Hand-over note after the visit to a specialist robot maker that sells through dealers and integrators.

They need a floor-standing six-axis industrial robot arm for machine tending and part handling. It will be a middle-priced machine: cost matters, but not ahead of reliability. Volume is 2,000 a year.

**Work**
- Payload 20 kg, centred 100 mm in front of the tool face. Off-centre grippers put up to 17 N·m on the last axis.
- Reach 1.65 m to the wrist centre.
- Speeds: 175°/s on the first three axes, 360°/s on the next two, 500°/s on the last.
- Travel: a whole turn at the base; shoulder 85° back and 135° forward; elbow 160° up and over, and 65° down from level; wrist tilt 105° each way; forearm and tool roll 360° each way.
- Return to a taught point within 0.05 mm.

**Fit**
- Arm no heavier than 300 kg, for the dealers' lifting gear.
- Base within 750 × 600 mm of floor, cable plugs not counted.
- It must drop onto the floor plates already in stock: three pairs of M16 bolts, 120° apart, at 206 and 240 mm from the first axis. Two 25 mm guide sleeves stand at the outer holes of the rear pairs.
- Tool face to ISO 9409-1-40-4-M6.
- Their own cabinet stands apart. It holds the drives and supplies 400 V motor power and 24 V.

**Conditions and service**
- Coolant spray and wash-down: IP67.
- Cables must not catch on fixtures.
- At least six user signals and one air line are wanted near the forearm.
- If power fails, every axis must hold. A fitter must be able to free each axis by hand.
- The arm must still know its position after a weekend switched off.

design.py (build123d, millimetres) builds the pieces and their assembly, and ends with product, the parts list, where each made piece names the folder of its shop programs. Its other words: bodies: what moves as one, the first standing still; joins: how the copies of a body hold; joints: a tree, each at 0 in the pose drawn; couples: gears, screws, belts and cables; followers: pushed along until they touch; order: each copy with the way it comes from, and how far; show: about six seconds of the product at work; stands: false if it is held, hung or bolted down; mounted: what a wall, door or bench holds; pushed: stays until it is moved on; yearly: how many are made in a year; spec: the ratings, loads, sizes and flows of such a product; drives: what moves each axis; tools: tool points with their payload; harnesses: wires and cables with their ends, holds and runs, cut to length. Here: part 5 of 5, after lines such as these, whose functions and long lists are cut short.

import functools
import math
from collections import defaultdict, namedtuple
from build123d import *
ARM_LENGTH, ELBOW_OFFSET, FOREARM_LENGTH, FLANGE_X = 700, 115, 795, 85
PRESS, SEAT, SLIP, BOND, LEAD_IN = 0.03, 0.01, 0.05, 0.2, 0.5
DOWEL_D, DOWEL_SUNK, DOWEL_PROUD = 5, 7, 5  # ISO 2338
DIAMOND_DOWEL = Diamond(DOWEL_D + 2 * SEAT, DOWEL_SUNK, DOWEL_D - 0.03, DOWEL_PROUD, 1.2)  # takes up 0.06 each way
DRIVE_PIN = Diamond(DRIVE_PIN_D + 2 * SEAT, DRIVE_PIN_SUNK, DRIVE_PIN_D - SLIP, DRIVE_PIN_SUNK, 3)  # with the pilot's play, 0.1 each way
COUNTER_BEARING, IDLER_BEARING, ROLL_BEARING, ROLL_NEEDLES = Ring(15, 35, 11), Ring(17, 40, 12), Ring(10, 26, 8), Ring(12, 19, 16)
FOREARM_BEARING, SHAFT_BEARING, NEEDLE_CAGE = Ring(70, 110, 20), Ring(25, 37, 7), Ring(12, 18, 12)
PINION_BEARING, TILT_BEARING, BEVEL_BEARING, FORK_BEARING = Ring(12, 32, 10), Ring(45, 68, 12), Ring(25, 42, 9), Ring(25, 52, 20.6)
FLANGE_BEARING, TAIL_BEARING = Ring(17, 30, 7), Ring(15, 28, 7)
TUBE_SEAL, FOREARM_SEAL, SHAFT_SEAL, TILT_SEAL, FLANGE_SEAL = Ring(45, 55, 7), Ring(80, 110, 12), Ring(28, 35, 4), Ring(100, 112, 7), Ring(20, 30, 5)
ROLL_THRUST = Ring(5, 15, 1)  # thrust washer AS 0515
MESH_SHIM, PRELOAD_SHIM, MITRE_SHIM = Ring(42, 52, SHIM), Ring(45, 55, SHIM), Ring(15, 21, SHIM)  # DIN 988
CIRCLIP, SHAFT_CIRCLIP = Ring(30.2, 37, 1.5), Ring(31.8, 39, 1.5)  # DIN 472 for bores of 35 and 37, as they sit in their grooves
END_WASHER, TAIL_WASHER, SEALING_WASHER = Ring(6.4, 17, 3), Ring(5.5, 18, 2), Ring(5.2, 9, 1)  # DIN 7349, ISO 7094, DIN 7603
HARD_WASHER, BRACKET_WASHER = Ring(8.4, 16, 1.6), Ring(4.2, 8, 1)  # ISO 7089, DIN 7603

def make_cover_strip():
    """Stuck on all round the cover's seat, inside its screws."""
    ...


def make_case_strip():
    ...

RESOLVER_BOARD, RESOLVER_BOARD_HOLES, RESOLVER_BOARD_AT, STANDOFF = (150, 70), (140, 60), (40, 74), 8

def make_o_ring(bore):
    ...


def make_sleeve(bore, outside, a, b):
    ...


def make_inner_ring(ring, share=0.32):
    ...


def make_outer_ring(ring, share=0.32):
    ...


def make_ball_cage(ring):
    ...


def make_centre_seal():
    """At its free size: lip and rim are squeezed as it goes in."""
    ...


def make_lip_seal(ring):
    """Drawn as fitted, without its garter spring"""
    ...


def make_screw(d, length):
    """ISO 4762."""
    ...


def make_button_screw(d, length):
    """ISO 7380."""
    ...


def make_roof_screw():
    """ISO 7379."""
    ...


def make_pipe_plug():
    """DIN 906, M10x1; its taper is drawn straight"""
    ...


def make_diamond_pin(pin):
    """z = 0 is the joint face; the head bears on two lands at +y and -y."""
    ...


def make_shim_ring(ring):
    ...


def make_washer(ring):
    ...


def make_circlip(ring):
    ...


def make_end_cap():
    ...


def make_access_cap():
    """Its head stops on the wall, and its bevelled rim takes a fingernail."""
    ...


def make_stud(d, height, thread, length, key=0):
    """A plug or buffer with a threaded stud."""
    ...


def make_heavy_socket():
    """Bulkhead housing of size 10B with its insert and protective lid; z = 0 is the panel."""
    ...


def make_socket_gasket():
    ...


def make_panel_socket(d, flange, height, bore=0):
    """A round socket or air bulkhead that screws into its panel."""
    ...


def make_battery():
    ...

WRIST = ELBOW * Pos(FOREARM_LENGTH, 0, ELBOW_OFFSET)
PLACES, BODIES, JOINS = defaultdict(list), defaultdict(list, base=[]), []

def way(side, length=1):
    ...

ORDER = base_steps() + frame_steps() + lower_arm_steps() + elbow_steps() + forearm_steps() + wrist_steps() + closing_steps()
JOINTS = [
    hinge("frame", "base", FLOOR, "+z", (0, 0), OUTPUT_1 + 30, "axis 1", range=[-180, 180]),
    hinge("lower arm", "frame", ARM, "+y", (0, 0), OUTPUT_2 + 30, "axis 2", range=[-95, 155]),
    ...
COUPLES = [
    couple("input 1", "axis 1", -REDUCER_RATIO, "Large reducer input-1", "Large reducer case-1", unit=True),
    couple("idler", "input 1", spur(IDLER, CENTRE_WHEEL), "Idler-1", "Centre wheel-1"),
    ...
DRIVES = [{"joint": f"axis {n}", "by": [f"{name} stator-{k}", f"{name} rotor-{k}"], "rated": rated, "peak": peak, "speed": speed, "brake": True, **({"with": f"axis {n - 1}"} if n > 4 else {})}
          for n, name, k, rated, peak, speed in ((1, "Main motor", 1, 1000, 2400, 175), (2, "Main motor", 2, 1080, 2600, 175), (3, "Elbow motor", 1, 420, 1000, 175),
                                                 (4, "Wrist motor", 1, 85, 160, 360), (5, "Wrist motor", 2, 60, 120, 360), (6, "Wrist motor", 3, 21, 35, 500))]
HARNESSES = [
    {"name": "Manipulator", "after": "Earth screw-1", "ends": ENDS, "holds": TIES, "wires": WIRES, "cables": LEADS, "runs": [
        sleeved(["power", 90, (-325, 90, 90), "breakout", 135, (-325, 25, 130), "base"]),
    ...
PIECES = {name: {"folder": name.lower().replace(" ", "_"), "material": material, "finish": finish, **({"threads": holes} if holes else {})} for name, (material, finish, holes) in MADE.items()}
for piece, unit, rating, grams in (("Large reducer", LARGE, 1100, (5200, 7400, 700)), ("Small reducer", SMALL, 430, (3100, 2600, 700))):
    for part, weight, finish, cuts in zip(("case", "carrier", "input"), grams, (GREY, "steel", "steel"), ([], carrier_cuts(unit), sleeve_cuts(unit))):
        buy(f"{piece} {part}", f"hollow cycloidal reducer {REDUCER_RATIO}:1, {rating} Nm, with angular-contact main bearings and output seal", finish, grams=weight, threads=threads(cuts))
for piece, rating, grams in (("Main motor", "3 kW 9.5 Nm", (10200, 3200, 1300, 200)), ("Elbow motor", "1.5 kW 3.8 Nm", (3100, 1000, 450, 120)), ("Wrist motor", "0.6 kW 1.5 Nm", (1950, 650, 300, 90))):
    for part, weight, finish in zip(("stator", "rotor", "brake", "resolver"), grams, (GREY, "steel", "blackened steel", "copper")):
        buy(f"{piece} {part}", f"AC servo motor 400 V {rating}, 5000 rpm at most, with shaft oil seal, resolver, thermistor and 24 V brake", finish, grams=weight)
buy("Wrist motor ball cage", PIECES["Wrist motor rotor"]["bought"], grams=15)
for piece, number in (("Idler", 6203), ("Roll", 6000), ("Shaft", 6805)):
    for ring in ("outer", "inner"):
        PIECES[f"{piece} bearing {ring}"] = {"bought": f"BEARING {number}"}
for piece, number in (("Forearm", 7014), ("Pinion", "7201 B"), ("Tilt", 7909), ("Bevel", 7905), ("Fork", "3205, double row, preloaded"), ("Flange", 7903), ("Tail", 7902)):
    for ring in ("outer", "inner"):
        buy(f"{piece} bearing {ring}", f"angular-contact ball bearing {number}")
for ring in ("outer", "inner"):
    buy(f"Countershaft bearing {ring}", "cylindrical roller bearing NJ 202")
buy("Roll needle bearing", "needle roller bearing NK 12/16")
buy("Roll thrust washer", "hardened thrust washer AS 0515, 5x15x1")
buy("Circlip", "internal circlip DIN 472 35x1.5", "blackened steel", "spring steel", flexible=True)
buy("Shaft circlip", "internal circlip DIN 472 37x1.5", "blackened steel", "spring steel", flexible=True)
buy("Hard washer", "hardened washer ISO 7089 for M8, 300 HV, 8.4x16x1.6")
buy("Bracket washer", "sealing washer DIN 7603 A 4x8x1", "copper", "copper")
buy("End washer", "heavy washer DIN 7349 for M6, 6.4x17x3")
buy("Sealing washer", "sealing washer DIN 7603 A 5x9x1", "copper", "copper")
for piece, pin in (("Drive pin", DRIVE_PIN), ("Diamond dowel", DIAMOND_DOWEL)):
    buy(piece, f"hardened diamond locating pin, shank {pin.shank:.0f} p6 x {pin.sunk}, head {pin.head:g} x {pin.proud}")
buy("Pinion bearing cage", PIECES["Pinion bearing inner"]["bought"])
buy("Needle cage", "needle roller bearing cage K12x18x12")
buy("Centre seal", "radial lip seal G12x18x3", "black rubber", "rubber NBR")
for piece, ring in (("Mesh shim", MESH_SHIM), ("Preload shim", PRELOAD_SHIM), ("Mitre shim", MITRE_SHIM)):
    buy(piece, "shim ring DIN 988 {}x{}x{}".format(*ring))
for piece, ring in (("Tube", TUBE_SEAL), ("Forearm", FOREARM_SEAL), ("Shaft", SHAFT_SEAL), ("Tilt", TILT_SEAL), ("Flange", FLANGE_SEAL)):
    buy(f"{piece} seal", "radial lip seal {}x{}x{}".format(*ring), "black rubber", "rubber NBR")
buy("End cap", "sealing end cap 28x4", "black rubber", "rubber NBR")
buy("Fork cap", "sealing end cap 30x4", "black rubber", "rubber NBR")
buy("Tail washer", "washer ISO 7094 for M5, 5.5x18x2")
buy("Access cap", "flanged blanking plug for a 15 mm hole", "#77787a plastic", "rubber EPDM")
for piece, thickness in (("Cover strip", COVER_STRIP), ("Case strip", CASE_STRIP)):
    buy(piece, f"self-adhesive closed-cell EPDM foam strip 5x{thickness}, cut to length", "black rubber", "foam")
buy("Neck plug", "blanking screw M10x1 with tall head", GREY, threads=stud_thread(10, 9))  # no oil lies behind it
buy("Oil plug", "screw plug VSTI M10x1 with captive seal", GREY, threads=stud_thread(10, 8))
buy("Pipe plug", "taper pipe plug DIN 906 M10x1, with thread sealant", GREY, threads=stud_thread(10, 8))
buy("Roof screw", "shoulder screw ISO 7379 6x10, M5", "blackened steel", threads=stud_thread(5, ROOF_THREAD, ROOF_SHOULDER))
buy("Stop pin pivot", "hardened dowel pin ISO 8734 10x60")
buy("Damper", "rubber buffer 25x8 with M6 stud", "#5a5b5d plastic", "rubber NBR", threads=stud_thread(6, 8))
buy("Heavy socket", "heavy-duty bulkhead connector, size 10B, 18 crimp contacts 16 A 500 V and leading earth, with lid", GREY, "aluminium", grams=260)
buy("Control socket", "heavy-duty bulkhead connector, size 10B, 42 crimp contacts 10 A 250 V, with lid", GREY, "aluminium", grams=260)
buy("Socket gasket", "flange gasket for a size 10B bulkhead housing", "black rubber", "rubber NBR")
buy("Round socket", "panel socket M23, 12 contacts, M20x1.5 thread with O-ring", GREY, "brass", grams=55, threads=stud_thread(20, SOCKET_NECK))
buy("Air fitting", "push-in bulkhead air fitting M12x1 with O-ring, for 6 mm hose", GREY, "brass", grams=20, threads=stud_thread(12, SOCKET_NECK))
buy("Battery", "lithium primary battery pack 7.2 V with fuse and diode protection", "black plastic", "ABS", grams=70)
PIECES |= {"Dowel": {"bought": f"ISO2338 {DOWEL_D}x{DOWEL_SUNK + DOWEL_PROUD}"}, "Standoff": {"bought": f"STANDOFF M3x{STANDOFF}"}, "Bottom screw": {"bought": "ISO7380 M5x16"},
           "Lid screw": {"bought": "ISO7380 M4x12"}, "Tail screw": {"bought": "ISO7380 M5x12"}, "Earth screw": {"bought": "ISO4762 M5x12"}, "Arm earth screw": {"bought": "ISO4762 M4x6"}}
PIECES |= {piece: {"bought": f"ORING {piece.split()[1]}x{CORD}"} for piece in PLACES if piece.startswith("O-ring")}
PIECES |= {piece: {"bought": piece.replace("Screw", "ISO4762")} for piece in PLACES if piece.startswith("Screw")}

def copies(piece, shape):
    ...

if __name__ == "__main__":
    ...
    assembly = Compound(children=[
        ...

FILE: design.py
        *copies("Forearm bearing outer", make_outer_ring(FOREARM_BEARING)),  # Forearm bearing outer
        *copies("Forearm bearing inner", make_inner_ring(FOREARM_BEARING)),  # Forearm bearing inner
        *copies("Shaft bearing outer", make_outer_ring(SHAFT_BEARING)),  # Shaft bearing outer
        *copies("Shaft bearing inner", make_inner_ring(SHAFT_BEARING)),  # Shaft bearing inner
        *copies("Pinion bearing outer", make_outer_ring(PINION_BEARING, 0.66)),  # Pinion bearing outer
        *copies("Pinion bearing inner", make_inner_ring(PINION_BEARING)),  # Pinion bearing inner
        *copies("Tilt bearing outer", make_outer_ring(TILT_BEARING, 0.5)),  # Tilt bearing outer
        *copies("Tilt bearing inner", make_inner_ring(TILT_BEARING, 0.5)),  # Tilt bearing inner
        *copies("Bevel bearing outer", make_outer_ring(BEVEL_BEARING)),  # Bevel bearing outer
        *copies("Bevel bearing inner", make_inner_ring(BEVEL_BEARING)),  # Bevel bearing inner
        *copies("Fork bearing outer", make_outer_ring(FORK_BEARING)),  # Fork bearing outer
        *copies("Fork bearing inner", make_inner_ring(FORK_BEARING)),  # Fork bearing inner
        *copies("Roll needle bearing", make_sleeve(ROLL_NEEDLES.bore + 2 * SEAT, ROLL_NEEDLES.outside, 0, ROLL_NEEDLES.width)),  # Roll needle bearing
        *copies("Roll thrust washer", make_shim_ring(ROLL_THRUST)),  # Roll thrust washer
        *copies("Flange bearing outer", make_outer_ring(FLANGE_BEARING)),  # Flange bearing outer
        *copies("Flange bearing inner", make_inner_ring(FLANGE_BEARING)),  # Flange bearing inner
        *copies("Tail bearing outer", make_outer_ring(TAIL_BEARING)),  # Tail bearing outer
        *copies("Tail bearing inner", make_inner_ring(TAIL_BEARING)),  # Tail bearing inner
        *copies("Pinion bearing cage", make_ball_cage(PINION_BEARING)),  # Pinion bearing cage
        *copies("Needle cage", make_sleeve(NEEDLE_CAGE.bore + SLIP, NEEDLE_CAGE.outside - SLIP, 0, NEEDLE_CAGE.width)),  # Needle cage
        *copies("Tube seal", make_lip_seal(TUBE_SEAL)),  # Tube seal
        *copies("Forearm seal", make_lip_seal(FOREARM_SEAL)),  # Forearm seal
        *copies("Shaft seal", make_lip_seal(SHAFT_SEAL)),  # Shaft seal
        *copies("Tilt seal", make_lip_seal(TILT_SEAL)),  # Tilt seal
        *copies("Flange seal", make_lip_seal(FLANGE_SEAL)),  # Flange seal
        *copies("End cap", make_end_cap()),  # End cap
        *copies("Fork cap", make_sleeve(0, 30, 0, 4)),  # Fork cap
        *copies("Tail washer", make_washer(TAIL_WASHER)),  # Tail washer
        *copies("End washer", make_washer(END_WASHER)),  # End washer
        *copies("Sealing washer", make_washer(SEALING_WASHER)),  # Sealing washer
        *copies("Circlip", make_circlip(CIRCLIP)),  # Circlip
        *copies("Shaft circlip", make_circlip(SHAFT_CIRCLIP)),  # Shaft circlip
        *copies("Hard washer", make_washer(HARD_WASHER)),  # Hard washer
        *copies("Bracket washer", make_washer(BRACKET_WASHER)),  # Bracket washer
        *copies("Drive pin", make_diamond_pin(DRIVE_PIN)),  # Drive pin
        *copies("Diamond dowel", make_diamond_pin(DIAMOND_DOWEL)),  # Diamond dowel
        *copies("Tail screw", make_button_screw(5, 12)),  # Tail screw
        *copies("Stop pin pivot", make_sleeve(0, 10 + SEAT, 0, 60)),  # Stop pin pivot
        *copies("Standoff", make_sleeve(3, 4.2, 0, STANDOFF)),  # Standoff
        *copies("Neck plug", make_stud(20, 20, 10, 9, 5)),  # Neck plug
        *copies("Oil plug", make_stud(14, 4, 10, 8, 5)),  # Oil plug
        *copies("Damper", make_stud(25, 8, 6, 8)),  # Damper
        *copies("Earth screw", make_screw(5, 12)),  # Earth screw
        *copies("Heavy socket", make_heavy_socket()),  # Heavy socket
        *copies("Control socket", make_heavy_socket()),  # Control socket
        *copies("Round socket", make_panel_socket(20, 28, 14)),  # Round socket
        *copies("Air fitting", make_panel_socket(12, 18, 10, 4)),  # Air fitting
        *copies("Battery", make_battery()),  # Battery
        *copies("Dowel", make_sleeve(0, DOWEL_D + SEAT, 0, DOWEL_SUNK + DOWEL_PROUD)),  # Dowel
        *copies("Pipe plug", make_pipe_plug()),  # Pipe plug
        *copies("Centre seal", make_centre_seal()),  # Centre seal
        *copies("Mesh shim", make_shim_ring(MESH_SHIM)),  # Mesh shim
        *copies("Preload shim", make_shim_ring(PRELOAD_SHIM)),  # Preload shim
        *copies("Mitre shim", make_shim_ring(MITRE_SHIM)),  # Mitre shim
        *copies("Access cap", make_access_cap()),  # Access cap
        *copies("Cover strip", make_cover_strip()),  # Cover strip
        *copies("Case strip", make_case_strip()),  # Case strip
        *copies("Bottom screw", make_button_screw(5, 16)),  # Bottom screw
        *copies("Lid screw", make_button_screw(4, 12)),  # Lid screw
        *copies("Roof screw", make_roof_screw()),  # Roof screw
        *copies("Arm earth screw", make_screw(4, 6)),  # Arm earth screw
        *copies("O-ring 42", make_o_ring(42)),  # O-ring 42
        *copies("O-ring 72", make_o_ring(72)),  # O-ring 72
        *copies("O-ring 127", make_o_ring(127)),  # O-ring 127
        *copies("O-ring 171", make_o_ring(171)),  # O-ring 171
        *copies("Socket gasket", make_socket_gasket()),  # Socket gasket
        *copies("Screw M3x6", make_screw(3, 6)),  # Screw M3x6
        *copies("Screw M4x10", make_screw(4, 10)),  # Screw M4x10
        *copies("Screw M4x12", make_screw(4, 12)),  # Screw M4x12
        *copies("Screw M4x20", make_screw(4, 20)),  # Screw M4x20
        *copies("Screw M5x12", make_screw(5, 12)),  # Screw M5x12
        *copies("Screw M5x14", make_screw(5, 14)),  # Screw M5x14
        *copies("Screw M5x16", make_screw(5, 16)),  # Screw M5x16
        *copies("Screw M5x35", make_screw(5, 35)),  # Screw M5x35
        *copies("Screw M6x12", make_screw(6, 12)),  # Screw M6x12
        *copies("Screw M6x16", make_screw(6, 16)),  # Screw M6x16
        *copies("Screw M6x20", make_screw(6, 20)),  # Screw M6x20
        *copies("Screw M6x25", make_screw(6, 25)),  # Screw M6x25
        *copies("Screw M6x30", make_screw(6, 30)),  # Screw M6x30
        *copies("Screw M8x16", make_screw(8, 16)),  # Screw M8x16
        *copies("Screw M8x25", make_screw(8, 25)),  # Screw M8x25
        *copies("Screw M8x30", make_screw(8, 30)),  # Screw M8x30
        *copies("Screw M8x35", make_screw(8, 35)),  # Screw M8x35
        *copies("Screw M8x70", make_screw(8, 70)),  # Screw M8x70
    ])

product = {
    "name": "Six-axis industrial robot arm, 20 kg, 1.65 m",
    "yearly": 2000,
    "pieces": PIECES,
    "bodies": dict(BODIES),
    "joins": JOINS,
    "joints": JOINTS,
    "couples": COUPLES,
    "followers": [{"joint": "stop pin", "between": ["Stop pin-1", "Base-1"], "pushed": True}],
    "drives": DRIVES,
    "tools": [{"on": "Tool flange-1", "at": tuple((WRIST * Pos(FLANGE_X, 0, 0)).position), "payload_kg": 20}],
    "harnesses": HARNESSES,
    "order": ORDER,
    "show": [
        {"move": {"axis 1": -70, "axis 2": 45, "axis 3": 5, "axis 5": 40}, "seconds": 1.3},
        {"move": {"axis 2": 62, "axis 3": 2, "axis 5": 26, "axis 6": 90}, "seconds": 0.7},
        {"move": {"axis 1": 10, "axis 2": -15, "axis 3": -25, "axis 4": 180, "axis 5": -85, "axis 6": -120}, "seconds": 1.5},
        {"move": {"axis 1": 115, "axis 2": 40, "axis 3": -10, "axis 4": 0, "axis 5": 60, "axis 6": 200}, "seconds": 1.5},
        {"move": {"axis 1": 0, "axis 2": 0, "axis 3": 0, "axis 5": 0, "axis 6": 0}, "seconds": 1.3},
    ],
    "stands": False,  # it is bolted to the floor with six M16, and located by two guide sleeves
    "mounted": ["Base-1"],
    "spec": {"grams": 272000, "volts": 400, "ip": 67, "mates": [["Tool flange-1", "PCD 40"]],
             "loads": [{"on": "Tool flange-1", "newtons": 200, "way": way("-z"), "at": tuple((WRIST * Pos(FLANGE_X + 100, 0, 0)).position)}]},
}
